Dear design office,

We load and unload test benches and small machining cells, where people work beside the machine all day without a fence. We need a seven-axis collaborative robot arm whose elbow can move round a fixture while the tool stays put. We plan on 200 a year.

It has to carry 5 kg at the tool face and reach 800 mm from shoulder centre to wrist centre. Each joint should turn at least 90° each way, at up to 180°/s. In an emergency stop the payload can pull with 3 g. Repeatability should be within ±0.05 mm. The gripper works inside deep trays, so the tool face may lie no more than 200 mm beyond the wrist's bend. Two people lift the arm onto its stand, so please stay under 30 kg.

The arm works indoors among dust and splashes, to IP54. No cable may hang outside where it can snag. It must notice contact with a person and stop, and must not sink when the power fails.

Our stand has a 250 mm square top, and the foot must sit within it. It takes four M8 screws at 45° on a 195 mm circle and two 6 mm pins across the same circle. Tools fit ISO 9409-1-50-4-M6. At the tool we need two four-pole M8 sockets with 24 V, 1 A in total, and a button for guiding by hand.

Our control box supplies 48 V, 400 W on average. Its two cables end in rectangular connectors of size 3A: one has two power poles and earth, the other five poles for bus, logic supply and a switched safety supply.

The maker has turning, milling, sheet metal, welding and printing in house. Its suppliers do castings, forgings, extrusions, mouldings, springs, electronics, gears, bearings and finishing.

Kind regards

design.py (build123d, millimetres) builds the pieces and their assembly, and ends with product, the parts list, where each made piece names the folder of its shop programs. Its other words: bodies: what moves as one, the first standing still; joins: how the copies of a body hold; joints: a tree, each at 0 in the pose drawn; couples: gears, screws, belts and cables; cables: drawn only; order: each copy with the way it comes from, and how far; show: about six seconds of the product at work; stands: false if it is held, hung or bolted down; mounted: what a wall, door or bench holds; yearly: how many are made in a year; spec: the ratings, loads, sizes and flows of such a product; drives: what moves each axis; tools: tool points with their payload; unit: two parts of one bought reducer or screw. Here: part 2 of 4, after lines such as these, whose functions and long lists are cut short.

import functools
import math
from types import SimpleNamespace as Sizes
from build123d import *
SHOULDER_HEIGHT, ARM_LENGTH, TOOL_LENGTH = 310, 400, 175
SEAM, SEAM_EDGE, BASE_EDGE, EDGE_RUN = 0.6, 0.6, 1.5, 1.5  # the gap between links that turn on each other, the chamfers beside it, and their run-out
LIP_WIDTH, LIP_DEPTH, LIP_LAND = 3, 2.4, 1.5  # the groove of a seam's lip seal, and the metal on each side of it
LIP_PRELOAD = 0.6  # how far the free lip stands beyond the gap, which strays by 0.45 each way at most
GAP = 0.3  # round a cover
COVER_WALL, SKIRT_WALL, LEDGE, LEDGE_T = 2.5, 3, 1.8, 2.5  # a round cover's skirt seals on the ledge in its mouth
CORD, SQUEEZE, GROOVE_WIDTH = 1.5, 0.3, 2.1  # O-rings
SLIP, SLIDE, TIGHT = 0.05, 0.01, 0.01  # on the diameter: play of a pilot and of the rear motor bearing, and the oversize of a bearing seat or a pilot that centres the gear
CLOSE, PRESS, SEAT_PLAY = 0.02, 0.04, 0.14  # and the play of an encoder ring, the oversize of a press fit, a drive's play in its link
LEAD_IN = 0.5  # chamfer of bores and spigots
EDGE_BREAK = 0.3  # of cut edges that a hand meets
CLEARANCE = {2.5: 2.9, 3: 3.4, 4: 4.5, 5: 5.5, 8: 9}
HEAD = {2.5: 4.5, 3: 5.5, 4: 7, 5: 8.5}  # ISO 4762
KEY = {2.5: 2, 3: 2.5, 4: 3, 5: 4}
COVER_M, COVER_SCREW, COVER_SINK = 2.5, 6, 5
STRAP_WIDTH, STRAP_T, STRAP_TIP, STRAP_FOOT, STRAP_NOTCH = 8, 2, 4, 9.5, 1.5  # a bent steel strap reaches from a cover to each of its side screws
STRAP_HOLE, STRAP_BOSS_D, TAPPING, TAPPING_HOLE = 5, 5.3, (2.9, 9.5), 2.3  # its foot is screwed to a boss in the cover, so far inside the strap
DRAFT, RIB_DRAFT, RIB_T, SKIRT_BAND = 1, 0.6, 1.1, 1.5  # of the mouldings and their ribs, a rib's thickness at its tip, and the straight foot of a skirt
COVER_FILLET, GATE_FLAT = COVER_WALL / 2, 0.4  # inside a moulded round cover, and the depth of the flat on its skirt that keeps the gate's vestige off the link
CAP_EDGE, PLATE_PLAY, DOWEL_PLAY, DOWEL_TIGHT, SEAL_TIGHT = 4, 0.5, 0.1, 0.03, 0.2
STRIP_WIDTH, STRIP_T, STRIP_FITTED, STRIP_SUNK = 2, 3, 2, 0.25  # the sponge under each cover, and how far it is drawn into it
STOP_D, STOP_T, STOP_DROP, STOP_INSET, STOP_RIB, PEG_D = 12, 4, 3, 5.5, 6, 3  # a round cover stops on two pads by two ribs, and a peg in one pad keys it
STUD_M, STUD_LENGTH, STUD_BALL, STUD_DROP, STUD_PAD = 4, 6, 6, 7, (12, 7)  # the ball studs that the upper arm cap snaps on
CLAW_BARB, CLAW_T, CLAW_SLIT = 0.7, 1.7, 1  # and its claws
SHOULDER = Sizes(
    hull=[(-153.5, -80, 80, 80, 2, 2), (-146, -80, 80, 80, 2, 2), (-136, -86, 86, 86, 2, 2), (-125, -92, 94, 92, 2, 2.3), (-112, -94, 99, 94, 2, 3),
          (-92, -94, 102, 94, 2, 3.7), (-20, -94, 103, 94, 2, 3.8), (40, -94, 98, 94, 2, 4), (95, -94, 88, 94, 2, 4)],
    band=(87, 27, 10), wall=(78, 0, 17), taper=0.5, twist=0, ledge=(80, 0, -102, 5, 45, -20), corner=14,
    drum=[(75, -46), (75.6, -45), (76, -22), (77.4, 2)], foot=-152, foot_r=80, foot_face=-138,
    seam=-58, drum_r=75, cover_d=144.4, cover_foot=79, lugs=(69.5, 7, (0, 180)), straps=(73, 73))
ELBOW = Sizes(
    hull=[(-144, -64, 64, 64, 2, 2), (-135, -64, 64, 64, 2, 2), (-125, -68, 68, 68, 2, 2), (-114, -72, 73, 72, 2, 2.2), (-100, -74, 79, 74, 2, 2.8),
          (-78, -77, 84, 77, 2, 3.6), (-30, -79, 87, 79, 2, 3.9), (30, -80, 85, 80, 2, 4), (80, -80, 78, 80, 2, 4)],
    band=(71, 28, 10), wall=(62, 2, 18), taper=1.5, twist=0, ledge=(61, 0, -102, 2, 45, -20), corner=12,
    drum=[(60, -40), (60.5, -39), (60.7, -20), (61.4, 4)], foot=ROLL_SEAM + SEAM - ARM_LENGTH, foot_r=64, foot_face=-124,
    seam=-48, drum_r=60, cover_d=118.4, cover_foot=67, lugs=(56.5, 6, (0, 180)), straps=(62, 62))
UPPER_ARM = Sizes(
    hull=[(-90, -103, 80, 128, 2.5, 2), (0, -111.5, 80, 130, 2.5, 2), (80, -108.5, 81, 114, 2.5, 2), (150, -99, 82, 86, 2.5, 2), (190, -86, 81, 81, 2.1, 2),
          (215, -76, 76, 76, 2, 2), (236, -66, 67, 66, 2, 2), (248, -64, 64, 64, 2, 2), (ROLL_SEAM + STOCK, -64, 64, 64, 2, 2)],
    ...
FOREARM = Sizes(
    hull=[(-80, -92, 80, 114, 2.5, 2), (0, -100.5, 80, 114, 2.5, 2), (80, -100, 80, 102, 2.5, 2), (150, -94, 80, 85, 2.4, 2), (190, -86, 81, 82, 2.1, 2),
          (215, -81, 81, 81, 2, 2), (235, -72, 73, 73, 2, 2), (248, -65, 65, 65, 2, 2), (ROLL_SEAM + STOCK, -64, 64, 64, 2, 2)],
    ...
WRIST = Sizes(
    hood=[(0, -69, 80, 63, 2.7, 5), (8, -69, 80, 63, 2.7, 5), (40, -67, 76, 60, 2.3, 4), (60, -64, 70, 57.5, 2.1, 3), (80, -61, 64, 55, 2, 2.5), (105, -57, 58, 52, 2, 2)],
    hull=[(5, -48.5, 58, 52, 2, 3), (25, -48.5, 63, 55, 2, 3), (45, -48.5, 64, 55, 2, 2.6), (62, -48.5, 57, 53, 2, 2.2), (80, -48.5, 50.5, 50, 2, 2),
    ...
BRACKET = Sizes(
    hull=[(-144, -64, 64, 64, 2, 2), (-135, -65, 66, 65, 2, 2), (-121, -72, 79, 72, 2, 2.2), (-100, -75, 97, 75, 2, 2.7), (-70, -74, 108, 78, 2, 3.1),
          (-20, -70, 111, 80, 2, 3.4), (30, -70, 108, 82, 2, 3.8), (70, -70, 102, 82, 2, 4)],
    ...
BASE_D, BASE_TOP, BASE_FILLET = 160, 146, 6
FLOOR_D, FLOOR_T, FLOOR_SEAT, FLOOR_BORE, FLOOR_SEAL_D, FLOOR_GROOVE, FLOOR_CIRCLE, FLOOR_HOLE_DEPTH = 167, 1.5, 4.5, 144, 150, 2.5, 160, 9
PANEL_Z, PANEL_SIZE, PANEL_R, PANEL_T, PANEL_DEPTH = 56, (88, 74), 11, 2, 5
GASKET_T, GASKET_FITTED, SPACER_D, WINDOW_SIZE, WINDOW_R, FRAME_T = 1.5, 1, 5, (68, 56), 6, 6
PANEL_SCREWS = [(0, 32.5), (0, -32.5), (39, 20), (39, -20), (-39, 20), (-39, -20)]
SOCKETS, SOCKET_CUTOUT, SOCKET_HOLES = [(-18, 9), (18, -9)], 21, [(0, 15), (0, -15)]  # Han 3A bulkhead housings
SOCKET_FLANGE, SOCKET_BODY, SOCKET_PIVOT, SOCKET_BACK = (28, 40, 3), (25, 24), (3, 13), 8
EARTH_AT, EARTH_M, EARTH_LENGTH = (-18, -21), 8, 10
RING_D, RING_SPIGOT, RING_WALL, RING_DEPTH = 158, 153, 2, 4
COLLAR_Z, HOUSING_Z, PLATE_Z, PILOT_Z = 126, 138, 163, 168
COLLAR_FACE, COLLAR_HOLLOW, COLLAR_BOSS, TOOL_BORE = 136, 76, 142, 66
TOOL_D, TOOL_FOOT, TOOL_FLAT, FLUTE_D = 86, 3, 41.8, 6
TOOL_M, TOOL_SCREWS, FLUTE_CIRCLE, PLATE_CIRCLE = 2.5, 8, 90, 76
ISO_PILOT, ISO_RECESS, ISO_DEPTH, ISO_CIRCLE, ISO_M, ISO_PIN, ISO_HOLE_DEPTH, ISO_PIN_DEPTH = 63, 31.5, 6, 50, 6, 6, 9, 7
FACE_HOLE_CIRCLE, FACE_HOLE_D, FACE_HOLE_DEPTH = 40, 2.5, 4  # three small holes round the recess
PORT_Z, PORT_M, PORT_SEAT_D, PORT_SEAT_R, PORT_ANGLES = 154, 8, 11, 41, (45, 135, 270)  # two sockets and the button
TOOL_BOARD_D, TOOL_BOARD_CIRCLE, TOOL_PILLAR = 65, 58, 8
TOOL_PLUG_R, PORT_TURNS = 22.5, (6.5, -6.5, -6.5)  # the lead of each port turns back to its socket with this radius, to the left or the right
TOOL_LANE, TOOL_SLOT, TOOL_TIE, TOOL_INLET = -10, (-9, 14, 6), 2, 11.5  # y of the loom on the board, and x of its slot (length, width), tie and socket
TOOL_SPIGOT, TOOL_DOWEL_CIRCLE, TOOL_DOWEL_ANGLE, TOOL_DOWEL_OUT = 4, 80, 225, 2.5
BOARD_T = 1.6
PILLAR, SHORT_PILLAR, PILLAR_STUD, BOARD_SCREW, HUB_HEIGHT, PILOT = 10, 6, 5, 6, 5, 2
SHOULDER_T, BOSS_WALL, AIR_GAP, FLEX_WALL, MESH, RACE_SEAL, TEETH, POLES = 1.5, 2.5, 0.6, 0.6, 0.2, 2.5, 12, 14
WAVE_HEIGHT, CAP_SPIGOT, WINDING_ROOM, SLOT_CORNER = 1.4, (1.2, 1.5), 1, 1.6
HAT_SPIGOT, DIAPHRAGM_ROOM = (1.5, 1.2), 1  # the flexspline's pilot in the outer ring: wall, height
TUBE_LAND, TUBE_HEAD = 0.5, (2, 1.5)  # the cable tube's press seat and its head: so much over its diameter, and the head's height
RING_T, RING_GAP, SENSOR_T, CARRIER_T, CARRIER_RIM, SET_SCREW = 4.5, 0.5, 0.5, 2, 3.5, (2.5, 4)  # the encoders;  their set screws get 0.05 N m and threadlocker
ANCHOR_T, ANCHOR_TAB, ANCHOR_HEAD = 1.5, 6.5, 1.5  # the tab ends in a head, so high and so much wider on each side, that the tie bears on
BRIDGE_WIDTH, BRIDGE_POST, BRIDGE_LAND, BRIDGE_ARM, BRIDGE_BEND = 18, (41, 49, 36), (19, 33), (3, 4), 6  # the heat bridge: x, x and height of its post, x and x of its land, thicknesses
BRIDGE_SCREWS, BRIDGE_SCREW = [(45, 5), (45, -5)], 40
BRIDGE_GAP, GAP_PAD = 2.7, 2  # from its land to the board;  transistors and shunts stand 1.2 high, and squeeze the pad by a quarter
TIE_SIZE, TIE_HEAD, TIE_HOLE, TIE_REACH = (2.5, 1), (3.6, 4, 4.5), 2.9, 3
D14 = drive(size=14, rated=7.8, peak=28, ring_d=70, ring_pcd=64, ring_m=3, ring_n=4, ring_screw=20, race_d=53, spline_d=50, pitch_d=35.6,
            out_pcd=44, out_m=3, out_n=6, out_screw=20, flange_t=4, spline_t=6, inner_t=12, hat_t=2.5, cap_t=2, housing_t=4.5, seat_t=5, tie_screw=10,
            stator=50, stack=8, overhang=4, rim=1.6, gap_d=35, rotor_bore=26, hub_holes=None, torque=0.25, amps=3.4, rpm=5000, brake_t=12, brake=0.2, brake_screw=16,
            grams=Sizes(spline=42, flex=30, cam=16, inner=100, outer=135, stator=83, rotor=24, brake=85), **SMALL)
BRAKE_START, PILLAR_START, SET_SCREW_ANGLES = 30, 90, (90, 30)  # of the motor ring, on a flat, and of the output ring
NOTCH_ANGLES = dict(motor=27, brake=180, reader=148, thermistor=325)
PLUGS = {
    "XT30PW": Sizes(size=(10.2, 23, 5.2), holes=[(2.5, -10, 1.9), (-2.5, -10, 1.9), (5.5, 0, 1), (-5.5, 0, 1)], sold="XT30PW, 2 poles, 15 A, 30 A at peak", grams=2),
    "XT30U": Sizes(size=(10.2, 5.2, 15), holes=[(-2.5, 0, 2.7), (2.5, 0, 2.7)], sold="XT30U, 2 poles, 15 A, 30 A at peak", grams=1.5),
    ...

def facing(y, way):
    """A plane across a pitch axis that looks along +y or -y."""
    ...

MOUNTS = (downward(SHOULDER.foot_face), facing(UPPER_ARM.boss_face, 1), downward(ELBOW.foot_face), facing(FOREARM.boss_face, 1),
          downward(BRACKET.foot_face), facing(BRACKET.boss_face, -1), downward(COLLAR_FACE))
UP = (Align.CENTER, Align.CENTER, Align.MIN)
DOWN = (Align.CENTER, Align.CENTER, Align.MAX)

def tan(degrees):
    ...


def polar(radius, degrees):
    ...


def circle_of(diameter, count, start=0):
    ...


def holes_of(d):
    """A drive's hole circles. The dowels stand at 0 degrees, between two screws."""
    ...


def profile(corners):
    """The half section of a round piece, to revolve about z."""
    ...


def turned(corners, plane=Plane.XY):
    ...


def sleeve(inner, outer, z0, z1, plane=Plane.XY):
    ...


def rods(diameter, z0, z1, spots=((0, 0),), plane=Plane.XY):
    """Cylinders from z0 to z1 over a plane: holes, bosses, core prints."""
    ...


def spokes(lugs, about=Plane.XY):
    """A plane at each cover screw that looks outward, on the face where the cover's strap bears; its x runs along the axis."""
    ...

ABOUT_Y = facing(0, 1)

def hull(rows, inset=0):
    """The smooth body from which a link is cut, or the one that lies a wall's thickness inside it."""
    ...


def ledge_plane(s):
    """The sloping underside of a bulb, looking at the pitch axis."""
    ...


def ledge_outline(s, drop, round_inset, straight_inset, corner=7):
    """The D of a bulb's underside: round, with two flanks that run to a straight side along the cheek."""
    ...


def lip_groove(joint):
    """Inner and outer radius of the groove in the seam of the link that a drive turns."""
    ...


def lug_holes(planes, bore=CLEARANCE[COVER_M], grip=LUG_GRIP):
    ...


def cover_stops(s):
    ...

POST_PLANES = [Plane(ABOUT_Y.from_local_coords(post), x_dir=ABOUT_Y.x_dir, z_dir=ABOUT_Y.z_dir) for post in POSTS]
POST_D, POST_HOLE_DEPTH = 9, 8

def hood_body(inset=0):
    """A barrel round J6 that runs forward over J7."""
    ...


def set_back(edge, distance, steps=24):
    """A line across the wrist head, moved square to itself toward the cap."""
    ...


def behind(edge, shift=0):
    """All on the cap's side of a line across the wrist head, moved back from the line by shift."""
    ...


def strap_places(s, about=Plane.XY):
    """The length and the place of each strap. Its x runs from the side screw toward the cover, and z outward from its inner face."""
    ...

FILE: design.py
def make_cover_strap(length):
    """Tapped for the side screw. The notch in its foot keeps it from turning on its boss."""
    t = STRAP_T
    with BuildPart() as strap:
        with BuildSketch(Plane.XZ) as side:
            Polygon((-STRAP_TIP, 0), (length - t, 0), (length - t, -STRAP_FOOT), (length, -STRAP_FOOT), (length, t), (-STRAP_TIP, t), align=None)
            for corner, radius in (((length - t, 0), t), ((length, t), 2 * t)):
                fillet(side.vertices().sort_by_distance(corner)[0], radius)
        extrude(amount=STRAP_WIDTH / 2, both=True)
        with BuildSketch(Plane.YZ.offset(length)):
            with Locations((0, -STRAP_HOLE)):
                Circle(CLEARANCE[3] / 2)
            with Locations((0, -STRAP_FOOT)):
                Rectangle(STRAP_NOTCH, 2 * STRAP_NOTCH)
        extrude(amount=-t, mode=Mode.SUBTRACT)
        Cylinder(COVER_M / 2, t, align=UP, mode=Mode.SUBTRACT)
    return strap.part


def rib(width, plane, height=30):
    """Its tip lies in the plane, along x, and it grows with draft toward the wall."""
    with BuildPart() as blade:
        with BuildSketch(plane):
            Rectangle(width, RIB_T)
        extrude(amount=height, taper=-RIB_DRAFT)
    return blade.part


def strap_boss():
    """Drawn from the face that the strap's foot lies on, with x inward. A rib beside it ends in a tongue for the notch."""
    height, tongue, slope = 30, STRAP_FOOT - STRAP_HOLE - STRAP_NOTCH + 0.2, 30 * tan(RIB_DRAFT)
    with BuildPart() as boss:
        Cone(STRAP_BOSS_D / 2, STRAP_BOSS_D / 2 + slope, height, align=UP)
        add(rib(tongue, Plane((tongue / 2 + 1, 0, 0)), height))
        add(rib(2, Plane((tongue + 1, 0, -STRAP_T + 0.5)), height))
        Cylinder(TAPPING_HOLE / 2, height, align=UP, mode=Mode.SUBTRACT)
    return boss.part


def strap_bosses(s, about=Plane.XY):
    return [place * Pos(length, 0, -STRAP_HOLE) * Rot(0, 90, 0) * strap_boss() for length, place in strap_places(s, about)]


def round_cover(s, corner=0):
    """The link's own surface over a skirt, whose end presses a sponge on the ledge in the mouth. Unscrewed, it lies loose."""
    rim, foot, top = s.cover_d / 2 - GAP, s.cover_foot + STRIP_FITTED, s.cover_foot + 50
    slope = (top - foot) * tan(DRAFT)
    with BuildPart() as room:
        add(hull(s.hull, COVER_WALL))
        add(turned([(0, foot), (rim - SKIRT_WALL, foot), (rim - SKIRT_WALL - slope, top), (0, top)], ABOUT_Y), mode=Mode.INTERSECT)
        if corner:
            fillet(room.faces().sort_by(Axis.Y)[-1].edges(), corner)
    with BuildPart() as cover:
        add(hull(s.hull))
        add(turned([(0, foot), (rim, foot, 0.3), (rim, foot + SKIRT_BAND), (rim - slope, top), (0, top)], ABOUT_Y), mode=Mode.INTERSECT)
        add(room.part, mode=Mode.SUBTRACT)
    return cover.part


def gate_place(s):
    """On the flat of a round cover's skirt, where its straight foot ends."""
    return Vector(0, s.cover_foot + STRIP_FITTED + SKIRT_BAND, GAP + GATE_FLAT - s.cover_d / 2)


def knuckle_cover(s):
    stop, within = s.cover_foot - STOP_DROP, hull(s.hull, COVER_WALL / 2)
    pads = [Plane(ABOUT_Y.from_local_coords((x, y, stop)), x_dir=ABOUT_Y.y_dir, z_dir=ABOUT_Y.z_dir) for x, y in cover_stops(s)]
    with BuildPart() as cover:
        add(round_cover(s, COVER_FILLET))
        _, y, z = gate_place(s)
        top = cover.part.bounding_box().max.Y
        with BuildSketch(Plane.YZ):
            Polygon((s.cover_foot, z), (s.cover_foot, -s.cover_d), (top, -s.cover_d), (top, z + (top - y) * tan(DRAFT)), (y, z), align=None)
        extrude(amount=s.cover_d / 2, both=True, mode=Mode.SUBTRACT)
        add([fitting & within for fitting in [*strap_bosses(s, ABOUT_Y), *[rib(STOP_RIB, pad) for pad in pads]]])
        add(rib(PEG_D - 0.6, pads[1].offset(-STOP_T), STOP_T))
    return cover.part


def make_shoulder_cover():
    return knuckle_cover(SHOULDER)


def make_elbow_cover():
    return knuckle_cover(ELBOW)


def make_cover_seal(s):  # at its free thickness
    rim, top = s.cover_d / 2 - GAP - 0.3, s.cover_foot + STRIP_FITTED + STRIP_SUNK
    return sleeve(rim - STRIP_WIDTH, rim, top - STRIP_T, top, ABOUT_Y)


def make_floor_seal():  # at its free thickness
    top = FLOOR_SEAT + STRIP_FITTED + STRIP_T / 6
    return sleeve((FLOOR_SEAL_D - STRIP_WIDTH) / 2, (FLOOR_SEAL_D + STRIP_WIDTH) / 2, top - STRIP_T, top)


def make_wrist_cover():
    s = BRACKET
    (length, width, top), (*badge, badge_depth), foot = s.oblong, s.badge, max(s.posts[1].values())
    with BuildPart() as oblong:
        with BuildSketch(ABOUT_Y.offset(top)):
            SlotOverall(length - 6, width - 6)
        extrude(amount=foot - top, taper=-22)
        fillet(oblong.faces().sort_by(Axis.Y)[-1].edges(), 2)
        with BuildSketch(ABOUT_Y.offset(top)):
            SlotOverall(*badge)
        extrude(amount=-badge_depth, mode=Mode.SUBTRACT)
        add(hull(s.hull, COVER_WALL / 2), mode=Mode.SUBTRACT)
    with BuildPart() as hollow:  # room for the cables' bend
        with BuildSketch(ABOUT_Y.offset(top - COVER_WALL - badge_depth)):
            SlotOverall(length - 4 - 2 * COVER_WALL, width - 4 - 2 * COVER_WALL)
        extrude(amount=foot - top + 5, taper=-22)
    with BuildPart() as cover:
        add(round_cover(s))
        add(oblong.part)
        fillet(cover.edges(Select.NEW), CAP_EDGE)
        add(hollow.part, mode=Mode.SUBTRACT)
        for post in POST_PLANES:
            add(sleeve(0, POST_D / 2, 0, 20, post) & hull(s.hull, COVER_WALL / 2))
        add(lug_holes(POST_PLANES), mode=Mode.SUBTRACT)
    return cover.part


def pan(s, inset=0):
    """The blue underside of a bulb, shallow and bevelled, or the body that lies by inset inside it."""
    (drop, side, straight), (depth, floor_side, floor_straight) = s.cap
    with BuildPart() as body:
        loft([ledge_outline(s, -0.1 * inset, 0.5 + inset, inset - 1.5), ledge_outline(s, drop - inset / 2, side + 0.9 * inset, straight + inset),
              ledge_outline(s, depth - inset, floor_side + inset / 2, floor_straight + inset)], ruled=True)
        fillet(body.faces().sort_by(Axis(ledge_plane(s).origin, ledge_plane(s).z_dir))[-1].edges(), CAP_EDGE - inset)
    return body.part


def cap_rim(s):
    return ledge_plane(s).offset(STRIP_FITTED)


def bulb_shell(s):
    land = lambda drop, draft: Pos(0, 0, -drop) * ledge_outline(s, STRIP_FITTED, STRIP_WIDTH + 2 + draft, STRIP_WIDTH + draft)
    with BuildPart() as room:
        loft([land(-5, -0.2), land(30, 1.2)], ruled=True)
        add(pan(s, COVER_WALL), mode=Mode.INTERSECT)
    with BuildPart() as shell:
        add(pan(s))
        add(room.part, mode=Mode.SUBTRACT)
        split(bisect_by=cap_rim(s))
    return shell.part


def inside_cap(s, fittings):
    beyond = sleeve(0, 100, 0, 100, cap_rim(s)) - pan(s, COVER_WALL / 2)
    return [fitting - beyond for fitting in fittings]


def claw():
    """Four fingers that snap over a ball stud, drawn from the stud's shoulder. About 30 N pull them off."""
    ball, throat, top = STUD_BALL / 2 + 0.02, STUD_BALL / 2 - CLAW_BARB, STUD_DROP - STUD_BALL / 2 - 0.5
    floor = UPPER_ARM.cap[1][0] - COVER_WALL
    with BuildPart() as fingers:
        revolve(profile([(ball, top), (ball + CLAW_T, top), (ball + CLAW_T, floor + 1), (ball, floor + 1), (ball, STUD_DROP), (throat, STUD_DROP - 1), (throat, top + 1.5)]), Axis.Z)
        with Locations((0, 0, STUD_DROP)):
            Sphere(ball, mode=Mode.SUBTRACT)
        for turn in (45, 135):
            Box(CLAW_SLIT, 2 * STUD_BALL, floor - 0.5, rotation=(0, 0, turn), align=UP, mode=Mode.SUBTRACT)
    return fingers.part


STUDS = [ledge_plane(UPPER_ARM).location * Pos(stud) for stud in UPPER_ARM.studs]


def make_upper_arm_cap():  # the shoulder leaves no room to draw out long straps, so this cap snaps on
    with BuildPart() as cap:
        add(bulb_shell(UPPER_ARM))
        add(inside_cap(UPPER_ARM, [stud * claw() for stud in STUDS]))
    return cap.part


def make_ball_stud():
    with BuildPart() as stud:
        revolve(profile([(0, -STUD_LENGTH), (STUD_M / 2, -STUD_LENGTH, LEAD_IN), (STUD_M / 2, 0), (1.8, 0), (1.8, STUD_DROP), (0, STUD_DROP)]), Axis.Z)
        add(hexagon(7, 0, 2))
        with Locations((0, 0, STUD_DROP)):
            Sphere(STUD_BALL / 2)
    return stud.part


def make_forearm_cap():
    with BuildPart() as cap:
        add(bulb_shell(FOREARM))
        add(inside_cap(FOREARM, strap_bosses(FOREARM)))
    return cap.part


def make_bulb_seal(s):  # at its free thickness
    drop = STRIP_FITTED + STRIP_SUNK
    with BuildPart() as strip:
        extrude(ledge_outline(s, drop, 1.5, 0) - ledge_outline(s, drop, 1.5 + STRIP_WIDTH, STRIP_WIDTH), STRIP_T, dir=-cap_rim(s).z_dir)
    return strip.part


WRIST_CAP_WAIST, WRIST_CAP_DEPTH = -8, 60  # beyond the waist the cap's inside opens with draft
WRIST_CAP_EDGE = set_back(WRIST.cap, STRIP_FITTED)
HEEL_X, HEEL_WIDTH, HEEL_Z, HEEL_PLAY = 12, 1, (56.5, 59), 0.2  # two ribs end at the milled rim, so that the seal can't tilt the cap about its screws


def heel(x):
    inner, outer = HEEL_Z
    way_of_seal = Pos(x, 0, -outer) * Box(10, 100, 10, align=DOWN, mode=Mode.PRIVATE) - behind(WRIST_CAP_EDGE)
    with BuildPart() as blade:
        with BuildSketch(Plane((x, WRIST.cap[0][0], -inner - 5), x_dir=(1, 0, 0), z_dir=(0, -1, 0))):
            Rectangle(HEEL_WIDTH, 10)
        extrude(amount=90, taper=-RIB_DRAFT)
        add(hood_body(COVER_WALL / 3), mode=Mode.INTERSECT)
        add(behind(WRIST.cap, HEEL_PLAY), mode=Mode.INTERSECT)
        add(way_of_seal, mode=Mode.SUBTRACT)
    return blade.part


def make_wrist_cap():
    s, (pip, *pip_at) = WRIST, WRIST.pips
    with BuildPart() as bowl:
        add(hood_body(COVER_WALL))
        split(bisect_by=facing(WRIST_CAP_WAIST, -1))
    waist = bowl.faces().filter_by(Plane.XZ).sort_by(Axis.Y)[-1]
    with BuildPart() as flare:
        loft([waist, Pos(0, WRIST_CAP_DEPTH, 0) * scale(waist, 1 + WRIST_CAP_DEPTH * tan(RIB_DRAFT) / s.hood[-1][3], about=(0, WRIST_CAP_WAIST, 0), mode=Mode.PRIVATE).face()], ruled=True)
    with BuildPart() as cap:
        add(hood_body())
        add(behind(WRIST_CAP_EDGE), mode=Mode.INTERSECT)
        add(bowl.part, mode=Mode.SUBTRACT)
        add(flare.part, mode=Mode.SUBTRACT)
        add([boss & hood_body(COVER_WALL / 2) for boss in strap_bosses(s, ABOUT_Y)])
        for side in (1, -1):
            add(heel(side * HEEL_X))
            add(rods(pip, side * (s.hood[0][3] - 1.5), side * 70, [pip_at], Plane.YZ), mode=Mode.SUBTRACT)
    return cap.part


def make_wrist_cap_seal():  # at its free thickness
    rim = (hood_body() & behind(WRIST_CAP_EDGE)).faces().filter_by(GeomType.EXTRUSION)[0]
    edge, sections = rim.outer_wire(), []
    for k in range(60):
        at = edge @ (k / 60)
        up = rim.normal_at(at)
        inward = up.cross(edge % (k / 60))
        inward *= math.copysign(1, inward.dot(rim.center() - at))
        sections.append([at + inward * (0.1 + across) + up * (high - STRIP_SUNK) for across, high in ((0, 0), (STRIP_WIDTH, 0), (STRIP_WIDTH, STRIP_T), (0, STRIP_T))])
    rails = [Edge.make_spline(points, periodic=True, parameters=list(range(61))) for points in zip(*sections)]
    sides = [Face.make_surface_from_curves(a.trim(k / 6, (k + 1) / 6), b.trim(k / 6, (k + 1) / 6)) for a, b in zip(rails, rails[1:] + rails[:1]) for k in range(6)]
    return Solid(Shell(sides)).fix()


def make_seam_seal(joint):  # drawn from the seam, with its lip at its free height
    (inner, outer), floor, base, tip = lip_groove(joint), -LIP_DEPTH, -LIP_DEPTH / 2, SEAM + LIP_PRELOAD
    inner, outer = inner - SEAL_TIGHT / 4, outer + SEAL_TIGHT / 4
    return drilled([(inner, floor), (outer, floor), (outer, base), (inner + 1, base), (outer - 0.8, tip - 0.3), (outer - 1.3, tip), (inner, base)])


def ring_section(outside, spigot, z0, z1):
    bore, seat = spigot / 2 - RING_WALL, (spigot - SLIP) / 2
    return [(bore, z0 - RING_DEPTH), (seat, z0 - RING_DEPTH, LEAD_IN), (seat, z0), (outside / 2, z0, EDGE_BREAK), (outside / 2, z1, LEAD_IN), (bore, z1)]


BASE_RING = ring_section(RING_D, RING_SPIGOT, BASE_TOP, SHOULDER_HEIGHT + SHOULDER.foot - SEAM)
WRIST_RING = ring_section(2 * WRIST.nose_r, WRIST.nose_bore, WRIST.nose, COLLAR_Z - SEAM)


def make_base_ring():
    with BuildPart() as ring:
        revolve(profile(BASE_RING), Axis.Z)
    return ring.part


def make_wrist_ring():
    with BuildPart() as ring:
        revolve(profile(WRIST_RING), Axis.Z)
    return ring.part


# ---------------------------------------------------------------- Connector panel
SOCKET_SCREWS = [(x + u, y + v) for x, y in SOCKETS for u, v in SOCKET_HOLES]
PLATE_SIZE = [size - 2 * PLATE_PLAY for size in PANEL_SIZE]


def make_connector_plate():
    with BuildPart() as plate:
        with BuildSketch():
            RectangleRounded(*PLATE_SIZE, PANEL_R - PLATE_PLAY)
            with Locations(*SOCKETS):
                RectangleRounded(SOCKET_CUTOUT + 0.5, SOCKET_CUTOUT + 0.5, 2, mode=Mode.SUBTRACT)
            with Locations(*PANEL_SCREWS, *SOCKET_SCREWS):
                Circle(CLEARANCE[3] / 2, mode=Mode.SUBTRACT)
            with Locations(EARTH_AT):
                Circle(EARTH_M / 2 + 0.25, mode=Mode.SUBTRACT)
        extrude(amount=PANEL_T)
    return plate.part


def make_gasket():
    with BuildPart() as gasket:
        with BuildSketch():
            RectangleRounded(*PLATE_SIZE, PANEL_R - PLATE_PLAY)
            RectangleRounded(*WINDOW_SIZE, WINDOW_R, mode=Mode.SUBTRACT)
            with Locations(*PANEL_SCREWS):
                Circle(SPACER_D / 2 + 0.1, mode=Mode.SUBTRACT)
        extrude(amount=GASKET_T)
    return gasket.part

def make_gasket_spacer():  # the panel screws clamp through these
    return drilled([(1.6, 0), (SPACER_D / 2, 0), (SPACER_D / 2, GASKET_FITTED), (1.6, GASKET_FITTED)])


def make_socket_housing():
    (width, height, thick), (body, length), (pivot, pivot_z) = SOCKET_FLANGE, SOCKET_BODY, SOCKET_PIVOT
    with BuildPart() as housing:
        with BuildSketch() as flange:
            Polygon((0, -height / 2 - 1), (width / 2, -body / 2), (width / 2, body / 2), (0, height / 2 + 1), (-width / 2, body / 2), (-width / 2, -body / 2), align=None)
            fillet(flange.vertices(), 4)
        extrude(amount=thick)
        with BuildSketch():
            RectangleRounded(body, body, 3)
        extrude(amount=length)
        add(rods(pivot, -width / 2 - 0.5, width / 2 + 0.5, [(0, pivot_z)], Plane.YZ))
        with BuildSketch():
            RectangleRounded(SOCKET_CUTOUT, SOCKET_CUTOUT, 2)
        extrude(amount=length, mode=Mode.SUBTRACT)
        add(rods(3, 0, thick, SOCKET_HOLES), mode=Mode.SUBTRACT)
    return housing.part


def make_socket_lever():
    (body, length), (pivot, pivot_z), half = SOCKET_BODY, SOCKET_PIVOT, SOCKET_FLANGE[0] / 2
    with BuildPart() as lever:
        with BuildSketch(Plane.YZ.offset(-half)) as side:  # y, z
            Polygon((-4, 9), (4, 9), (12, 22), (12, 31), (14.5, 33), (14.5, 41), (17, 45), (22, 47), (21.6, 48), (16.2, 45.8), (13.2, 41), (-12, 41), (-12, 36),
                    (1, 36), (3, 33), (3, 27), (-1, 21), (-4, 17), align=None)
            with Locations((0, pivot_z)):
                Circle(pivot / 2, mode=Mode.SUBTRACT)
        extrude(amount=2 * half)
        with Locations((0, body / 2 + 0.7, 0)):
            Box(body + 1, 2 * body, 2 * length, align=(Align.CENTER, Align.MAX, Align.MIN), mode=Mode.SUBTRACT)
    return lever.part


def make_socket_insert(contacts):
    with BuildPart() as insert:
        with BuildSketch(Plane.XY.offset(-SOCKET_BACK)):
            RectangleRounded(SOCKET_CUTOUT + SLIP, SOCKET_CUTOUT + SLIP, 2)
        extrude(amount=SOCKET_BACK + SOCKET_BODY[1] - 2)
        add(rods(SOCKET_CUTOUT - 3, 10, SOCKET_BODY[1]), mode=Mode.SUBTRACT)
        add(rods(2.5, 10, SOCKET_BODY[1] - 5, circle_of(12, contacts, 45)))
    return insert.part


def make_earth_socket():
    with BuildPart() as socket:
        with BuildSketch():
            RegularPolygon(6.5, 6, major_radius=False)
        extrude(amount=3)
        revolve(profile([(0, -EARTH_LENGTH), (EARTH_M / 2, -EARTH_LENGTH, LEAD_IN), (EARTH_M / 2, 1), (5, 1), (5, 12, 1), (2, 12, LEAD_IN), (2, 3), (0, 3)]), Axis.Z)
    return socket.part


# ---------------------------------------------------------------- Tool end
FLUTES, PLATE_SCREWS = circle_of(FLUTE_CIRCLE, TOOL_SCREWS, 180 / TOOL_SCREWS), circle_of(PLATE_CIRCLE, TOOL_SCREWS, 180 / TOOL_SCREWS)
TOOL_PILLARS, ISO_HOLES, ISO_PIN_HOLE = circle_of(TOOL_BOARD_CIRCLE, 3, PILLAR_START), circle_of(ISO_CIRCLE, 4, 45), circle_of(ISO_CIRCLE, 1, 270)
PORTS = spokes((PORT_SEAT_R, PORT_Z, PORT_ANGLES))
FLAT_ANGLES, PLATE_SINK, PLATE_HOLE_DEPTH, COLLAR_HOLE_DEPTH, FACE_HOLES = (0, 90, 180), 2.8, 8, 7, circle_of(FACE_HOLE_CIRCLE, 3, 90)
TOOL_DOWEL, TOOL_DOWEL_IN = circle_of(TOOL_DOWEL_CIRCLE, 1, TOOL_DOWEL_ANGLE), D14.dowel_length - TOOL_DOWEL_OUT  # one in each end of the housing


def collar_section():
    d, rim, boss = D14, WRIST.nose_r, (TOOL_BORE - SLIP) / 2
    return [(d.mount_bore / 2, COLLAR_FACE), (d.flange_d / 2, COLLAR_FACE), (d.flange_d / 2, COLLAR_FACE - PILOT, LEAD_IN), (COLLAR_HOLLOW / 2, COLLAR_FACE - PILOT),
            (COLLAR_HOLLOW / 2, COLLAR_Z), (rim, COLLAR_Z, LEAD_IN), (rim, HOUSING_Z, LEAD_IN), (boss, HOUSING_Z), (boss, COLLAR_BOSS, LEAD_IN), (d.mount_bore / 2, COLLAR_BOSS)]


def make_tool_collar():
    d, h = D14, holes_of(D14)
    with BuildPart() as collar:
        revolve(profile(collar_section()), Axis.Z)
        add(rods(d.out_m, -d.mount_t, 0, h.out, MOUNTS[6]) + rods(d.dowel - DOWEL_TIGHT, -d.mount_t, 0, h.out_dowel, MOUNTS[6]), mode=Mode.SUBTRACT)
        add(rods(d.dowel + DOWEL_PLAY, HOUSING_Z - TOOL_DOWEL_OUT - 0.5, HOUSING_Z, TOOL_DOWEL), mode=Mode.SUBTRACT)
        add(rods(TOOL_M, COLLAR_Z, COLLAR_BOSS, TOOL_PILLARS) + rods(TOOL_M, HOUSING_Z - COLLAR_HOLE_DEPTH, HOUSING_Z, FLUTES), mode=Mode.SUBTRACT)
        add(sleeve(*lip_groove(6), COLLAR_Z, COLLAR_Z + LIP_DEPTH), mode=Mode.SUBTRACT)
    return collar.part


def tool_housing_section():
    """Each end of the bore has a rebate for an O-ring"""
    foot, bore, rebate, depth = HOUSING_Z + TOOL_FOOT, TOOL_BORE / 2, TOOL_BORE / 2 + GROOVE_WIDTH, CORD - SQUEEZE
    return [(bore, HOUSING_Z + depth, 0.3), (rebate, HOUSING_Z + depth), (rebate, HOUSING_Z), (WRIST.nose_r, HOUSING_Z, LEAD_IN), (WRIST.nose_r, foot, LEAD_IN), (TOOL_D / 2, foot),
            (TOOL_D / 2, PLATE_Z), (rebate, PLATE_Z), (rebate, PLATE_Z - depth), (bore, PLATE_Z - depth, 0.3)]


def make_tool_housing():
    foot = HOUSING_Z + TOOL_FOOT
    with BuildPart() as housing:
        revolve(profile(tool_housing_section()), Axis.Z)
        with BuildSketch(Plane.XY.offset(foot)):
            with Locations(*FLUTES):
                Circle(FLUTE_D / 2)
            for angle in FLAT_ANGLES:
                with Locations(polar(TOOL_FLAT + 2, angle)):
                    Rectangle(4, 24, rotation=angle)
        extrude(amount=PLATE_Z - foot, mode=Mode.SUBTRACT)
        add(rods(CLEARANCE[TOOL_M], HOUSING_Z, foot, FLUTES) + rods(TOOL_M, PLATE_Z - PLATE_HOLE_DEPTH, PLATE_Z, PLATE_SCREWS), mode=Mode.SUBTRACT)
        for end, way in ((HOUSING_Z, 1), (PLATE_Z, -1)):
            add(rods(D14.dowel - DOWEL_TIGHT, end, end + way * (TOOL_DOWEL_IN + 0.5), TOOL_DOWEL), mode=Mode.SUBTRACT)
        for port in PORTS:
            add(rods(PORT_M, -12, 0, plane=port) + rods(PORT_SEAT_D, 0, 5, plane=port), mode=Mode.SUBTRACT)
    return housing.part


def tool_flange_section():
    back, boss, floor = PLATE_Z - TOOL_SPIGOT, (TOOL_BORE - SLIP) / 2, TOOL_LENGTH - ISO_DEPTH
    return [(0, back), (boss, back, LEAD_IN), (boss, PLATE_Z), (TOOL_D / 2, PLATE_Z, LEAD_IN), (TOOL_D / 2, PILOT_Z, 1), (ISO_PILOT / 2, PILOT_Z),
            (ISO_PILOT / 2, TOOL_LENGTH, 1), (ISO_RECESS / 2, TOOL_LENGTH, 1), (ISO_RECESS / 2, floor), (0, floor)]


def make_tool_flange():
    with BuildPart() as flange:  # ISO 9409-1-50-4-M6
        revolve(profile(tool_flange_section()), Axis.Z)
        add(rods(ISO_M, TOOL_LENGTH - ISO_HOLE_DEPTH, TOOL_LENGTH, ISO_HOLES) + rods(ISO_PIN, TOOL_LENGTH - ISO_PIN_DEPTH, TOOL_LENGTH, ISO_PIN_HOLE), mode=Mode.SUBTRACT)
        add(rods(FACE_HOLE_D, TOOL_LENGTH - FACE_HOLE_DEPTH, TOOL_LENGTH, FACE_HOLES), mode=Mode.SUBTRACT)
        add(rods(CLEARANCE[TOOL_M], PLATE_Z, PILOT_Z, PLATE_SCREWS) + rods(COVER_SINK, PILOT_Z - PLATE_SINK, PILOT_Z, PLATE_SCREWS), mode=Mode.SUBTRACT)
        add(rods(D14.dowel + DOWEL_PLAY, PLATE_Z, PLATE_Z + TOOL_DOWEL_OUT + 0.5, TOOL_DOWEL), mode=Mode.SUBTRACT)
    return flange.part


PORT_LENGTH = PORT_SEAT_R - TOOL_BORE / 2 - 0.5


def make_port():
    with BuildPart() as port:  # M8 sensor socket, IEC 61076-2-104
        revolve(profile([(0, -PORT_LENGTH), (PORT_M / 2, -PORT_LENGTH, LEAD_IN), (PORT_M / 2, 0), (5, 0), (5, 3, LEAD_IN), (3.2, 3), (3.2, -3), (2.6, -3), (2.6, 2), (0, 2)]), Axis.Z)
        add(rods(1, -2, 2, circle_of(3.2, 4)), mode=Mode.SUBTRACT)
    return port.part


def make_button_body():
    with BuildPart() as body:
        revolve(profile([(0, -PORT_LENGTH), (PORT_M / 2, -PORT_LENGTH, LEAD_IN), (PORT_M / 2, 0), (5, 0), (5, 4, LEAD_IN), (2, 4), (2, 0), (0, 0)]), Axis.Z)
    return body.part


def make_button_cap():
    with BuildPart() as cap:
        revolve(profile([(0, 0), (2, 0), (2, 5), (4, 5), (4, 10), (0, 10)]), Axis.Z)
        fillet(cap.edges().sort_by(Axis.Z)[-1], 1.5)
    return cap.part


def board(diameter, screw, spots, holes, slots=()):  # holes: x, y, diameter;  slots: x, y, length, width
    with BuildPart() as laminate:
        with BuildSketch():
            Circle(diameter / 2)
            with Locations(*spots):
                Circle(screw / 2 + 0.1, mode=Mode.SUBTRACT)
            for x, y, size in holes:
                with Locations((x, y)):
                    Circle(size / 2, mode=Mode.SUBTRACT)
            for x, y, *size in slots:
                with Locations((x, y)):
                    SlotOverall(*size, mode=Mode.SUBTRACT)
        extrude(amount=BOARD_T)
    return laminate.part


TOOL_TIE_HOLES = [(TOOL_TIE, TOOL_LANE + side * TIE_REACH, TIE_HOLE) for side in (-1, 1)]
TOOL_SLOTS = [(TOOL_SLOT[0], TOOL_LANE, *TOOL_SLOT[1:])]
# The sockets of the ports look inward. Their plugs pass the ports' tapped holes, and go in from above once the ports are screwed home.
TOOL_SOCKETS = [("GH4 side", TOOL_INLET, TOOL_LANE, 90),
                *[("SH4 side", *tuple(Vector(TOOL_PLUG_R, 2 * turn).rotate(Axis.Z, angle))[:2], angle + 90) for angle, turn in zip(PORT_ANGLES, PORT_TURNS)]]


def make_tool_board():
    return board(TOOL_BOARD_D, TOOL_M, TOOL_PILLARS, TOOL_TIE_HOLES, TOOL_SLOTS)


# ---------------------------------------------------------------- Made pieces of a drive
def socket_holes(kind, x, y, angle):
    return [(*tuple((Pos(x, y) * Rot(0, 0, angle) * Pos(u, v)).position)[:2], size) for u, v, size in PLUGS[kind].holes]


def cable_holes(d):
    """The way of the tube, and two holes for the tie behind each inlet."""
    return [(0, 0, d.board_hole), *[(d.sockets[inlet][1] + side * TIE_REACH, d.tie_y, TIE_HOLE) for inlet in ("power_in", "control_in") for side in (-1, 1)]]


def make_drive_board(d):
    notches = [(*polar(d.board_d / 2, angle), d.notch) for angle in NOTCH_ANGLES.values()]
    return board(d.board_d, d.m, holes_of(d).pillar, cable_holes(d) + notches + [hole for socket in d.sockets.values() for hole in socket_holes(*socket)])


def output_flange_section(d):
    (seal, seal_width), bore, rim, pilot, top = d.nose_seal, (d.tube[0] + TUBE_LAND) / 2, (d.flange_d - SLIP) / 2, (d.spline_d + SLIP) / 2, d.flange_t + PILOT
    return [(bore, -HUB_HEIGHT, LEAD_IN), (seal / 2 + 2, -HUB_HEIGHT), (seal / 2 + 2, 0), (rim, 0, LEAD_IN), (rim, top), (pilot, top, LEAD_IN), (pilot, d.flange_t),
            (seal / 2, d.flange_t, LEAD_IN), (seal / 2, d.flange_t - seal_width), (bore, d.flange_t - seal_width)]


def make_output_flange(d):
    h = holes_of(d)
    with BuildPart() as flange:
        revolve(profile(output_flange_section(d)), Axis.Z)
        add(rods(CLEARANCE[d.out_m], 0, d.flange_t, h.out) + rods(d.dowel + DOWEL_PLAY, 0, d.flange_t, h.out_dowel), mode=Mode.SUBTRACT)
    return flange.part


def cable_tube_section(d):
    """Pressed into the output flange up to its head. Both mouths are eased, where the cables rub."""
    (outside, bore), (over, head), seat_end = (size / 2 for size in d.tube), TUBE_HEAD, d.flange_t - d.nose_seal[1]
    seat, body = outside + (TUBE_LAND + PRESS) / 2, outside - CLOSE / 2
    return [(bore, -HUB_HEIGHT - head, LEAD_IN), (outside + over / 2, -HUB_HEIGHT - head), (outside + over / 2, -HUB_HEIGHT), (seat, -HUB_HEIGHT), (seat, seat_end - 1), (body, seat_end),
            (body, d.tube_end, 0.3), (bore, d.tube_end, LEAD_IN)]


def make_cable_tube(d):
    with BuildPart() as tube:
        revolve(profile(cable_tube_section(d)), Axis.Z)
    return tube.part


def carrier_section(d):
    """It holds the guide bearing, in which the output ring and the free end of the cable tube run."""
    (outside, width), rim = d.guide, d.pcd / 2 + CARRIER_RIM
    seat, boss = (outside + CLOSE) / 2, outside / 2 + 2
    return [(seat, 0, 0.3), (rim, 0), (rim, CARRIER_T), (boss, CARRIER_T), (boss, width + 1, 0.3), (seat - 1, width + 1), (seat - 1, width), (seat, width)]


def make_encoder_carrier(d):
    with BuildPart() as carrier:
        revolve(profile(carrier_section(d)), Axis.Z)
        with BuildSketch():
            RegularPolygon(d.carrier_side, 3, major_radius=False, rotation=PILLAR_START)
            with Locations(*holes_of(d).pillar):
                Circle(d.m / 2 + 0.1, mode=Mode.SUBTRACT)
        extrude(amount=SHORT_PILLAR, mode=Mode.INTERSECT)
    return carrier.part


def make_cable_anchor(d):
    """A bar on two pillars over the board. The cables are tied to its tab where they enter the tube, and the tab's head holds the tie against their pull."""
    (x, y), (width, waist, face), t = holes_of(d).pillar[2], d.anchor, ANCHOR_T
    with BuildPart() as anchor:
        with BuildSketch():
            with Locations((0, y)):
                SlotCenterToCenter(2 * x, width)
            with Locations((x, y), (-x, y)):
                Circle(CLEARANCE[d.m] / 2, mode=Mode.SUBTRACT)
        extrude(amount=t)
        with BuildSketch(Plane.YZ) as tab:
            Polygon((y, 0), (face - t, 0), (face - t, -ANCHOR_TAB), (face, -ANCHOR_TAB), (face, t), (y, t), align=None)
            for corner, radius in (((face - t, 0), t), ((face, t), 2 * t)):
                fillet(tab.vertices().sort_by_distance(corner)[0], radius)
        extrude(amount=waist / 2, both=True)
        with Locations((0, face - t / 2, -ANCHOR_TAB)):
            Box(waist + 2 * ANCHOR_HEAD, t, ANCHOR_HEAD, align=UP)
    return anchor.part


def bridge_outline(d):
    """In x and z from the back of the motor housing. The arm passes over the encoder carrier, and under the pins of the motor's socket."""
    (inner, outer, post), (start, end), (thin, thick), top = BRIDGE_POST, BRIDGE_LAND, BRIDGE_ARM, d.board_z - BRIDGE_GAP - d.brake_z
    with BuildSketch() as outline:
        Polygon((inner, 0), (outer, 0), (outer, post), (end + top - post, post), (end, top), (start, top), (start, top - thin), (end - thick - 1, top - thin),
                (end, post - thick), (inner, post - thick), align=None)
        for corner in ((end + top - post, post), (end - thick - 1, top - thin), (inner, post - thick)):
            fillet(outline.vertices().sort_by_distance(corner)[0], BRIDGE_BEND)
    return outline.sketch


def make_heat_bridge(d):
    """It takes the heat of the transistors and shunts from under the board, through a soft pad, to the motor housing and so to the link."""
    with BuildPart() as bridge:
        with BuildSketch(Plane.XZ):
            add(bridge_outline(d))
        extrude(amount=BRIDGE_WIDTH / 2, both=True)
        add(rods(CLEARANCE[d.m], 0, BRIDGE_POST[2], BRIDGE_SCREWS), mode=Mode.SUBTRACT)
    return bridge.part


def make_gap_pad():  # at its free thickness
    with BuildPart() as pad:
        with Locations((sum(BRIDGE_LAND) / 2, 0, 0)):
            Box(BRIDGE_LAND[1] - BRIDGE_LAND[0], BRIDGE_WIDTH, GAP_PAD, align=UP)
    return pad.part


def end_cap_section(d):
    """It centres the wave generator: it is a light press fit in the flexspline's hat and in the housing, and the front bearing is pressed into it.
    These three fits are fine-turned and gauged to 0.01."""
    wall, height = CAP_SPIGOT
    seat, seal, step = (d.bearing[0] - TIGHT) / 2, d.land_seal[0] / 2, d.outer_end + FLEX_WALL + DIAPHRAGM_ROOM
    hat, spigot = (d.hat_bore + TIGHT) / 2, (d.stator + SLIP + TIGHT) / 2
    return [(seal, d.nose_z, LEAD_IN), (d.boss_d / 2, d.nose_z), (d.boss_d / 2, step), (hat, step, 0.3), (hat, d.cap_z), (d.ring_d / 2, d.cap_z), (d.ring_d / 2, d.housing_z),
            (spigot, d.housing_z), (spigot, d.housing_z + height, 0.3), (spigot - wall, d.housing_z + height), (spigot - wall, d.housing_z), (seat, d.housing_z, LEAD_IN),
            (seat, d.front_bearing_z), (seat - SHOULDER_T, d.front_bearing_z), (seat - SHOULDER_T, d.front_bearing_z - 1), (seal, d.front_bearing_z - 1)]


def make_end_cap(d):
    h = holes_of(d)
    with BuildPart() as cap:
        revolve(profile(end_cap_section(d)), Axis.Z)
        add(rods(CLEARANCE[d.ring_m], d.cap_z, d.housing_z, h.ring) + rods(CLEARANCE[d.m], d.cap_z, d.housing_z, h.tie), mode=Mode.SUBTRACT)
    return cap.part


def motor_housing_section(d):
    """The front bearing locates the shaft; the rear one slides in this boss, against a wave washer."""
    shoulder = d.stator / 2 - d.rim + WINDING_ROOM
    bore, outside, seat, boss, stop = (d.stator + SLIP) / 2, (d.housing_d - SEAT_PLAY) / 2, (d.bearing[0] + SLIDE) / 2, (d.boss_d - SLIP) / 2, d.stack_z + d.stack
    return [(bore, d.housing_z, LEAD_IN), (d.ring_d / 2, d.housing_z), (d.ring_d / 2, d.seat_z), (outside, d.seat_z), (outside, d.brake_z, 1), (boss, d.brake_z), (boss, d.boss_end, LEAD_IN),
            (seat - SHOULDER_T, d.boss_end), (seat - SHOULDER_T, d.boss_end - SHOULDER_T), (seat, d.boss_end - SHOULDER_T), (seat, d.back_z, LEAD_IN),
            (shoulder, d.back_z), (shoulder, stop), (bore, stop)]


def make_motor_housing(d):
    h = holes_of(d)
    with BuildPart() as housing:
        revolve(profile(motor_housing_section(d)), Axis.Z)
        for diameter, spots in ((CLEARANCE[d.ring_m], h.ring), (CLEARANCE[d.m], h.tie), (d.dowel + DOWEL_PLAY, h.ring_dowel)):
            add(rods(diameter, d.housing_z, d.seat_z, spots), mode=Mode.SUBTRACT)
        add(rods(HEAD[d.m] + 0.5, d.tie_head, d.seat_z, h.tie), mode=Mode.SUBTRACT)
        add(rods(d.m, d.back_z, d.brake_z, h.brake + BRIDGE_SCREWS * d.bridged), mode=Mode.SUBTRACT)
        with BuildSketch(Plane.XY.offset(d.back_z)), Locations((d.lead_slot[0], 0)):
            RectangleRounded(*d.lead_slot[1:], SLOT_CORNER, rotation=90)
        extrude(amount=d.back, mode=Mode.SUBTRACT)
    return housing.part


def motor_shaft_section(d, stock=0):
    """From the nose: the seats of seal, wave generator, seal, bearings and encoder ring. stock: what the lathe leaves on them for grinding."""
    nose, cam, land, seat, ring = (size / 2 + stock for size in (d.nose, d.shaft + PRESS, d.land, d.shaft + TIGHT, d.ring_seat))
    return [(d.bore / 2, d.shaft_z), (nose, d.shaft_z, LEAD_IN + stock), (nose, d.cam_z - 0.5), (cam, d.cam_z), (cam, d.spline_end), (land, d.spline_end),
            (land, d.front_bearing_z, LEAD_IN + stock), (seat, d.front_bearing_z), (seat, d.ring_z, 0.3), (ring, d.ring_z), (ring, d.shaft_end, 0.3 + stock), (d.bore / 2, d.shaft_end)]


def make_motor_shaft(d):
    with BuildPart() as shaft:
        revolve(profile(motor_shaft_section(d)), Axis.Z)
        with BuildSketch(Plane.XY.offset(d.boss_end)):  # two flats drive the brake disc
            with Locations((0, d.flats / 2 + 2), (0, -d.flats / 2 - 2)):
                Rectangle(d.shaft, 4)
        extrude(amount=d.shaft_end - d.boss_end, mode=Mode.SUBTRACT)
    return shaft.part


def rotor_hub_section(d):
    bore, neck, seat, rim, end = (d.shaft + SLIP) / 2, d.inner_ring / 2, (d.rotor_bore - SLIP) / 2, d.rotor_bore / 2 + 1, d.stack_z + d.stack
    return [(bore, d.housing_z, 0.3), (neck, d.housing_z), (neck, d.stack_z - SHOULDER_T), (rim, d.stack_z - SHOULDER_T), (rim, d.stack_z), (seat, d.stack_z), (seat, end, LEAD_IN),
            (neck, end), (neck, d.back_z), (bore, d.back_z)]


def hub_spots(d):
    return circle_of((d.inner_ring + d.rotor_bore) / 2, d.hub_holes[1])


def make_rotor_hub(d):
    with BuildPart() as hub:
        revolve(profile(rotor_hub_section(d)), Axis.Z)
        if d.hub_holes:  # to lighten it
            add(rods(d.hub_holes[0], d.housing_z, d.back_z, hub_spots(d)), mode=Mode.SUBTRACT)
    return hub.part


# ---------------------------------------------------------------- Bought parts of a drive
def drilled(corners, *holes):
    """A round part with rings of holes: diameter, from, to, spots."""
    with BuildPart() as part:
        revolve(profile(corners), Axis.Z)
        for ring in holes:
            add(rods(*ring), mode=Mode.SUBTRACT)
    return part.part


def make_circular_spline(d):  # the teeth of the gear and the oval of its wave generator are left out
    bore, rim = (d.pitch_d + MESH) / 2, d.spline_d / 2
    return drilled([(bore, d.flange_t), (rim, d.flange_t, LEAD_IN), (rim, d.spline_end), (bore, d.spline_end)], (CLEARANCE[d.out_m], d.flange_t, d.spline_end, holes_of(d).out))


def make_flexspline(d):
    """Its hat has a spigot without play in the bearing's outer ring, and a bore for that of the end cap."""
    outside, hat, (wall, height), h = (d.pitch_d - MESH) / 2, d.hat_bore / 2, HAT_SPIGOT, holes_of(d)
    spigot = [(hat, d.outer_end), (hat, d.outer_end - height), (hat + wall, d.outer_end - height, 0.3), (hat + wall, d.outer_end)]
    return drilled([(outside - FLEX_WALL, d.cam_z), (outside, d.cam_z), (outside, d.outer_end), *spigot, (d.ring_d / 2, d.outer_end), (d.ring_d / 2, d.cap_z), (hat, d.cap_z),
                    (hat, d.outer_end + FLEX_WALL), (outside - FLEX_WALL, d.outer_end + FLEX_WALL)],
                   (CLEARANCE[d.ring_m], d.outer_end, d.cap_z, h.ring), (CLEARANCE[d.m], d.outer_end, d.cap_z, h.tie))


def make_wave_generator(d):  # with the plain bore that each size can have within its flexible bearing
    outside, bore = d.pitch_d / 2 - MESH - FLEX_WALL, d.shaft / 2
    return drilled([(bore, d.cam_z), (outside, d.cam_z, LEAD_IN), (outside, d.spline_end), (bore, d.spline_end, 0.3)])


def race(d, play):
    """The line between the rings of a crossed roller bearing; the rollers count to the inner ring."""
    middle, roller = (d.spline_end + 1 + RACE_SEAL + d.inner_end) / 2, (d.ring_pcd - d.ring_m - d.race_d) / 4
    return [(d.race_d / 2 + play, middle - roller), (d.race_d / 2 + play + roller, middle), (d.race_d / 2 + play, middle + roller)]


def make_roller_inner(d):
    """A rim centres it on the circular spline, without play."""
    bore, pilot, rim, spots = d.pitch_d / 2 + 0.7, d.spline_d / 2, d.spline_end - PILOT, holes_of(d).out
    return drilled([(bore, d.spline_end), (pilot, d.spline_end), (pilot, rim, LEAD_IN), (d.race_d / 2, rim, LEAD_IN), *race(d, 0), (d.race_d / 2, d.inner_end), (bore, d.inner_end)],
                   (CLEARANCE[d.out_m], d.spline_end, d.out_head, spots), (HEAD[d.out_m] + 0.5, d.out_head, d.inner_end, spots))


def roller_threads(d):
    """Size, depth and places of the outer ring's tapped holes."""
    return [(d.ring_m, d.ring_screw - (d.seat_z + d.seat_t - d.outer_end) + 2, holes_of(d).ring), (d.m, d.tie_screw - (d.tie_head - d.outer_end) + 2, holes_of(d).tie)]


def make_roller_outer(d):
    bore, pocket, front = d.race_d / 2 + SLIP, d.race_d / 2 + RACE_SEAL, d.spline_end + 0.5
    pilot, floor = d.hat_bore / 2 + HAT_SPIGOT[0], d.outer_end - HAT_SPIGOT[1] - 0.2
    return drilled([(pilot, d.outer_end), (pilot, floor), (bore, floor), *race(d, SLIP)[::-1], (bore, front + RACE_SEAL), (pocket, front + RACE_SEAL), (pocket, front),
                    (d.ring_d / 2, front, LEAD_IN), (d.ring_d / 2, d.outer_end)],
                   *[(m, d.outer_end - depth, d.outer_end, spots) for m, depth, spots in roller_threads(d)])


def make_lip_seal(shaft, outside, width):
    lip, rim = shaft / 2 - 0.15, (outside + SEAL_TIGHT) / 2
    return drilled([(shaft / 2 + 0.4, 0), (rim, 0), (rim, width), (rim - 0.8, width), (rim - 0.8, 0.8), (shaft / 2 + 1, 0.8), (lip + 0.7, width - 0.5), (lip, width - 0.8)])


def make_output_seal(d):
    return make_lip_seal(d.race_d, d.race_d + 2 * RACE_SEAL, RACE_SEAL)


def raceway(radius, width):
    """The line between the rings of a ball bearing; balls and shields count to the outer ring"""
    return [(radius, 0.35 * width), (radius - width / 10, width / 2), (radius, 0.65 * width)]


def make_bearing_inner(bore, shoulder, width):
    return drilled([(bore / 2, 0), (shoulder / 2, 0), *raceway(shoulder / 2, width), (shoulder / 2, width), (bore / 2, width)])


def make_bearing_outer(shoulder, outside, width):
    bore = shoulder / 2 + SLIP
    return drilled([(bore, 0), (outside / 2, 0, 0.3), (outside / 2, width, 0.3), (bore, width), *raceway(bore, width)[::-1]])


def make_wave_washer(d):
    outside, bore, sheet, _ = d.wave
    rise = (WAVE_HEIGHT - sheet) / 2
    waved = lambda diameter: Edge.make_spline([(*polar(diameter / 2, angle), rise + polar(rise, 3 * angle)[0]) for angle in range(0, 360, 10)], periodic=True)
    with BuildPart() as washer:  # at its working height
        extrude(Face.make_surface_from_curves(waved(bore), waved(outside)), amount=sheet, dir=(0, 0, 1))
    return washer.part


def make_stator(d):
    bore, rim, coil, end = d.gap_d / 2, d.stator / 2, d.stator / 2 - d.rim, d.stack_z + d.stack
    front, back = d.stack_z - d.overhang, end + d.overhang
    with BuildPart() as stator:
        revolve(profile([(bore, d.stack_z), (bore + 0.5, d.stack_z), (bore + 0.5, front, 1.5), (coil, front, 1.5), (coil, d.stack_z), (rim, d.stack_z), (rim, end), (coil, end),
                         (coil, back, 1.5), (bore + 0.5, back, 1.5), (bore + 0.5, end), (bore, end)]), Axis.Z)
        with BuildSketch(Plane.XY.offset(front)):
            with PolarLocations(coil + 0.1, TEETH, 180 / TEETH):
                Rectangle(rim - bore, 1.5, align=(Align.MAX, Align.CENTER))
        extrude(amount=back - front, mode=Mode.SUBTRACT)
    return stator.part


def make_rotor(d):
    rim = d.gap_d / 2 - AIR_GAP
    with BuildPart() as rotor:
        with BuildSketch(Plane.XY.offset(d.stack_z)):
            Circle(rim)
            Circle(d.rotor_bore / 2, mode=Mode.SUBTRACT)
            with PolarLocations(rim, POLES):
                Rectangle(4, 1.5, mode=Mode.SUBTRACT)
        extrude(amount=d.stack)
    return rotor.part


def make_brake(d):
    bore, rim, room, h = d.shaft / 2 + 1, d.brake_d / 2, d.pcd / 2 - d.m, holes_of(d)
    slot = (d.boss_end + 0.8, d.boss_end + 1.2 + d.disc_t)
    return drilled([(d.boss_d / 2, d.brake_z), (rim, d.brake_z), (rim, d.brake_end), (bore, d.brake_end), (bore, slot[1]), (room, slot[1]), (room, slot[0]), (d.boss_d / 2, slot[0])],
                   (CLEARANCE[d.m], d.brake_z, d.brake_end, h.brake), (HEAD[d.m] + 0.5, d.brake_head, d.brake_end + 1, h.brake),
                   (d.m, d.brake_end - PILLAR_STUD - 1, d.brake_end, h.pillar))


def make_brake_disc(d):
    with BuildPart() as disc:
        with BuildSketch(Plane.XY.offset(d.boss_end + 1)):
            Circle(d.shaft / 2 + SLIP)
            Rectangle(d.brake_d, d.flats + 2 * SLIP, mode=Mode.INTERSECT)
        hub = extrude(amount=d.disc_t, mode=Mode.PRIVATE)
        add(rods(d.pcd - 2 * d.m - 1, d.boss_end + 1, d.boss_end + 1 + d.disc_t))
        add(hub, mode=Mode.SUBTRACT)
    return disc.part


def encoder_ring(corners):
    """Drawn from its lower face, with a tapped hole along x for the set screw."""
    with BuildPart() as ring:
        revolve(profile(corners), Axis.Z)
        add(rods(SET_SCREW[0], 0, 30, [(0, RING_T / 2)], Plane.YZ), mode=Mode.SUBTRACT)
    return ring.part


def make_motor_ring(d):
    bore, rim = (d.ring_seat + CLOSE) / 2, d.rings[0] / 2
    return encoder_ring([(bore, 0), (rim, 0), (rim, RING_T), (bore, RING_T)])


def make_output_ring(d):
    """Its hub is pressed into the guide bearing up to a shoulder, which sets the gap to the sensor."""
    bore, rim, hub, shoulder, seat = d.tube[0] / 2, d.rings[1] / 2, (d.hub + TIGHT) / 2, d.guide_ring / 2, RING_T + RING_GAP
    return encoder_ring([(bore, 0, 0.3), (rim, 0), (rim, RING_T), (shoulder, RING_T), (shoulder, seat), (hub, seat), (hub, seat + d.guide[1], 0.3), (bore, seat + d.guide[1])])


def make_reader(d):
    ear = d.pillar_af + 1
    with BuildPart() as reader:
        with BuildSketch():
            Circle(d.reader_r)
            with PolarLocations(d.pcd / 2 - ear / 2, 3, PILLAR_START):
                SlotOverall(2 * ear, ear)
            Circle(d.tube[0] / 2 + 1, mode=Mode.SUBTRACT)
            with Locations(*holes_of(d).pillar):
                Circle(d.m / 2 + 0.1, mode=Mode.SUBTRACT)
        extrude(amount=BOARD_T)
        for ring, z, side in zip(d.rings, (0, BOARD_T), (DOWN, UP)):  # a sensor faces each ring
            with Locations((ring / 2 - 1, 0, z)):
                Box(3.5, 5, SENSOR_T, align=side)
    return reader.part


def make_socket(kind):
    """A board socket with its plug in, standing on the board; the bevel is the key."""
    width, depth, height = PLUGS[kind].size
    with BuildPart() as socket:
        Box(width, depth, height, align=UP)
        chamfer(socket.edges().filter_by(Axis.Y if depth > height else Axis.Z).group_by(Axis.X)[0], 0.8)
    return socket.part


def cable_tie(span, back, front):
    """Drawn shut round what is span wide and lies from back to front along y."""
    width, thick = TIE_SIZE
    with BuildPart() as tie:
        with BuildSketch():
            with Locations((0, (back + front) / 2)):
                RectangleRounded(span + 2 * thick, front - back + 2 * thick, thick)
                Rectangle(span, front - back, mode=Mode.SUBTRACT)
        extrude(amount=width / 2, both=True)
        with Locations((0, front + TIE_HEAD[1] / 2, 0)):
            Box(*TIE_HEAD)
            Box(TIE_HEAD[0], thick + 0.4, width + 0.2, mode=Mode.SUBTRACT)
    return tie.part


def make_anchor_tie(d):
    return cable_tie(d.anchor[1], d.tab_y - ANCHOR_T, d.tab_y + d.loom)


def make_board_tie(cable_d):
    return cable_tie(2 * TIE_REACH - TIE_SIZE[1], -BOARD_T, cable_d)


# ---------------------------------------------------------------- Standard parts
def hexagon(across_flats, z0, z1):
    with BuildPart() as prism:
        with BuildSketch(Plane.XY.offset(z0)):
            RegularPolygon(across_flats / 2, 6, major_radius=False)
        extrude(amount=z1 - z0)
    return prism.part


def make_screw(m, length):
    with BuildPart() as screw:  # ISO 4762
        revolve(profile([(0, -length), (m / 2, -length, m / 8), (m / 2, 0), (HEAD[m] / 2, 0), (HEAD[m] / 2, m, m / 10), (0, m)]), Axis.Z)
        add(hexagon(KEY[m], m / 2, m), mode=Mode.SUBTRACT)
    return screw.part


def make_button_screw():
    with BuildPart() as screw:  # ISO 7380 M3 x 8
        revolve(profile([(0, -8), (1.5, -8, 0.4), (1.5, 0), (2.85, 0), (2.85, 0.3), (2.3, 1), (1.3, 1.65), (0, 1.65)]), Axis.Z)
        add(hexagon(2, 0.6, 2), mode=Mode.SUBTRACT)
    return screw.part


def make_earth_nut():
    with BuildPart() as nut:  # ISO 4035 M8 x 1
        add(hexagon(13, 0, 4))
        Cylinder(EARTH_M / 2, 4, align=UP, mode=Mode.SUBTRACT)
    return nut.part


def make_set_screw():
    m, length = SET_SCREW
    with BuildPart() as screw:  # ISO 4026
        revolve(profile([(0, -length), (m / 2, -length, 0.3), (m / 2, 0), (0, 0)]), Axis.Z)
        add(hexagon(1.3, -1.2, 0), mode=Mode.SUBTRACT)
    return screw.part


def make_pillar(d, height):
    with BuildPart() as pillar:
        add(hexagon(d.pillar_af, 0, height))
        Cylinder(d.m / 2, PILLAR_STUD, align=DOWN)
        add(rods(d.m, height - PILLAR_STUD, height), mode=Mode.SUBTRACT)
    return pillar.part


def make_dowel(d):
    return drilled([(0, 0), (d.dowel / 2, 0, d.dowel / 10), (d.dowel / 2, d.dowel_length, d.dowel / 10), (0, d.dowel_length)])

def make_tapping_screw():
    d, length = TAPPING
    with BuildPart() as screw:  # pan head, for plastics
        revolve(profile([(0, -length), (0.3, -length), (d / 2, 0.8 * d - length), (d / 2, 0), (2.75, 0), (2.75, 1.4), (1.8, 2.4), (0, 2.4)]), Axis.Z)
        with BuildSketch(Plane.XY.offset(2.4)):
            Rectangle(3, 0.6)
            Rectangle(0.6, 3)
        extrude(amount=-1.4, mode=Mode.SUBTRACT)
    return screw.part


def make_o_ring(inside):
    with BuildPart() as ring:
        Torus((inside + CORD) / 2, CORD / 2)
    return ring.part


# ---------------------------------------------------------------- Where each copy stands, what joins it, and the order of assembly
LINKS = ("base", "shoulder", "upper arm", "elbow", "forearm", "wrist bracket", "wrist head", "tool")
PLACES, BODIES, JOINS = {}, {link: [] for link in LINKS}, []
FLIP, FRONT = Rot(180, 0, 0), (0, 0, -1)


def put(name, body, *places):
    """Enters copies of a piece, and gives their names."""
    entered = PLACES.setdefault(name, [])
    names = [f"{name}-{len(entered) + k + 1}" for k in range(len(places))]
    entered += places
    BODIES.setdefault(body, []).extend(names)
    return names


def copies(name, piece):
    return [place * piece for place in PLACES[name]]


def over(frame, spots, z, turn=Location()):
    return [frame * Pos(x, y, z) * turn for x, y in spots]


def screws(m, length, body, places):
    return put(f"Screw M{m}x{length}", body, *places)


def join(kind, host, *guests):
    JOINS.extend([guest, host[0], kind] for names in guests for guest in names)


def point(frame, *xyz):
    return [round(c, 3) for c in (frame * Pos(*xyz)).position]
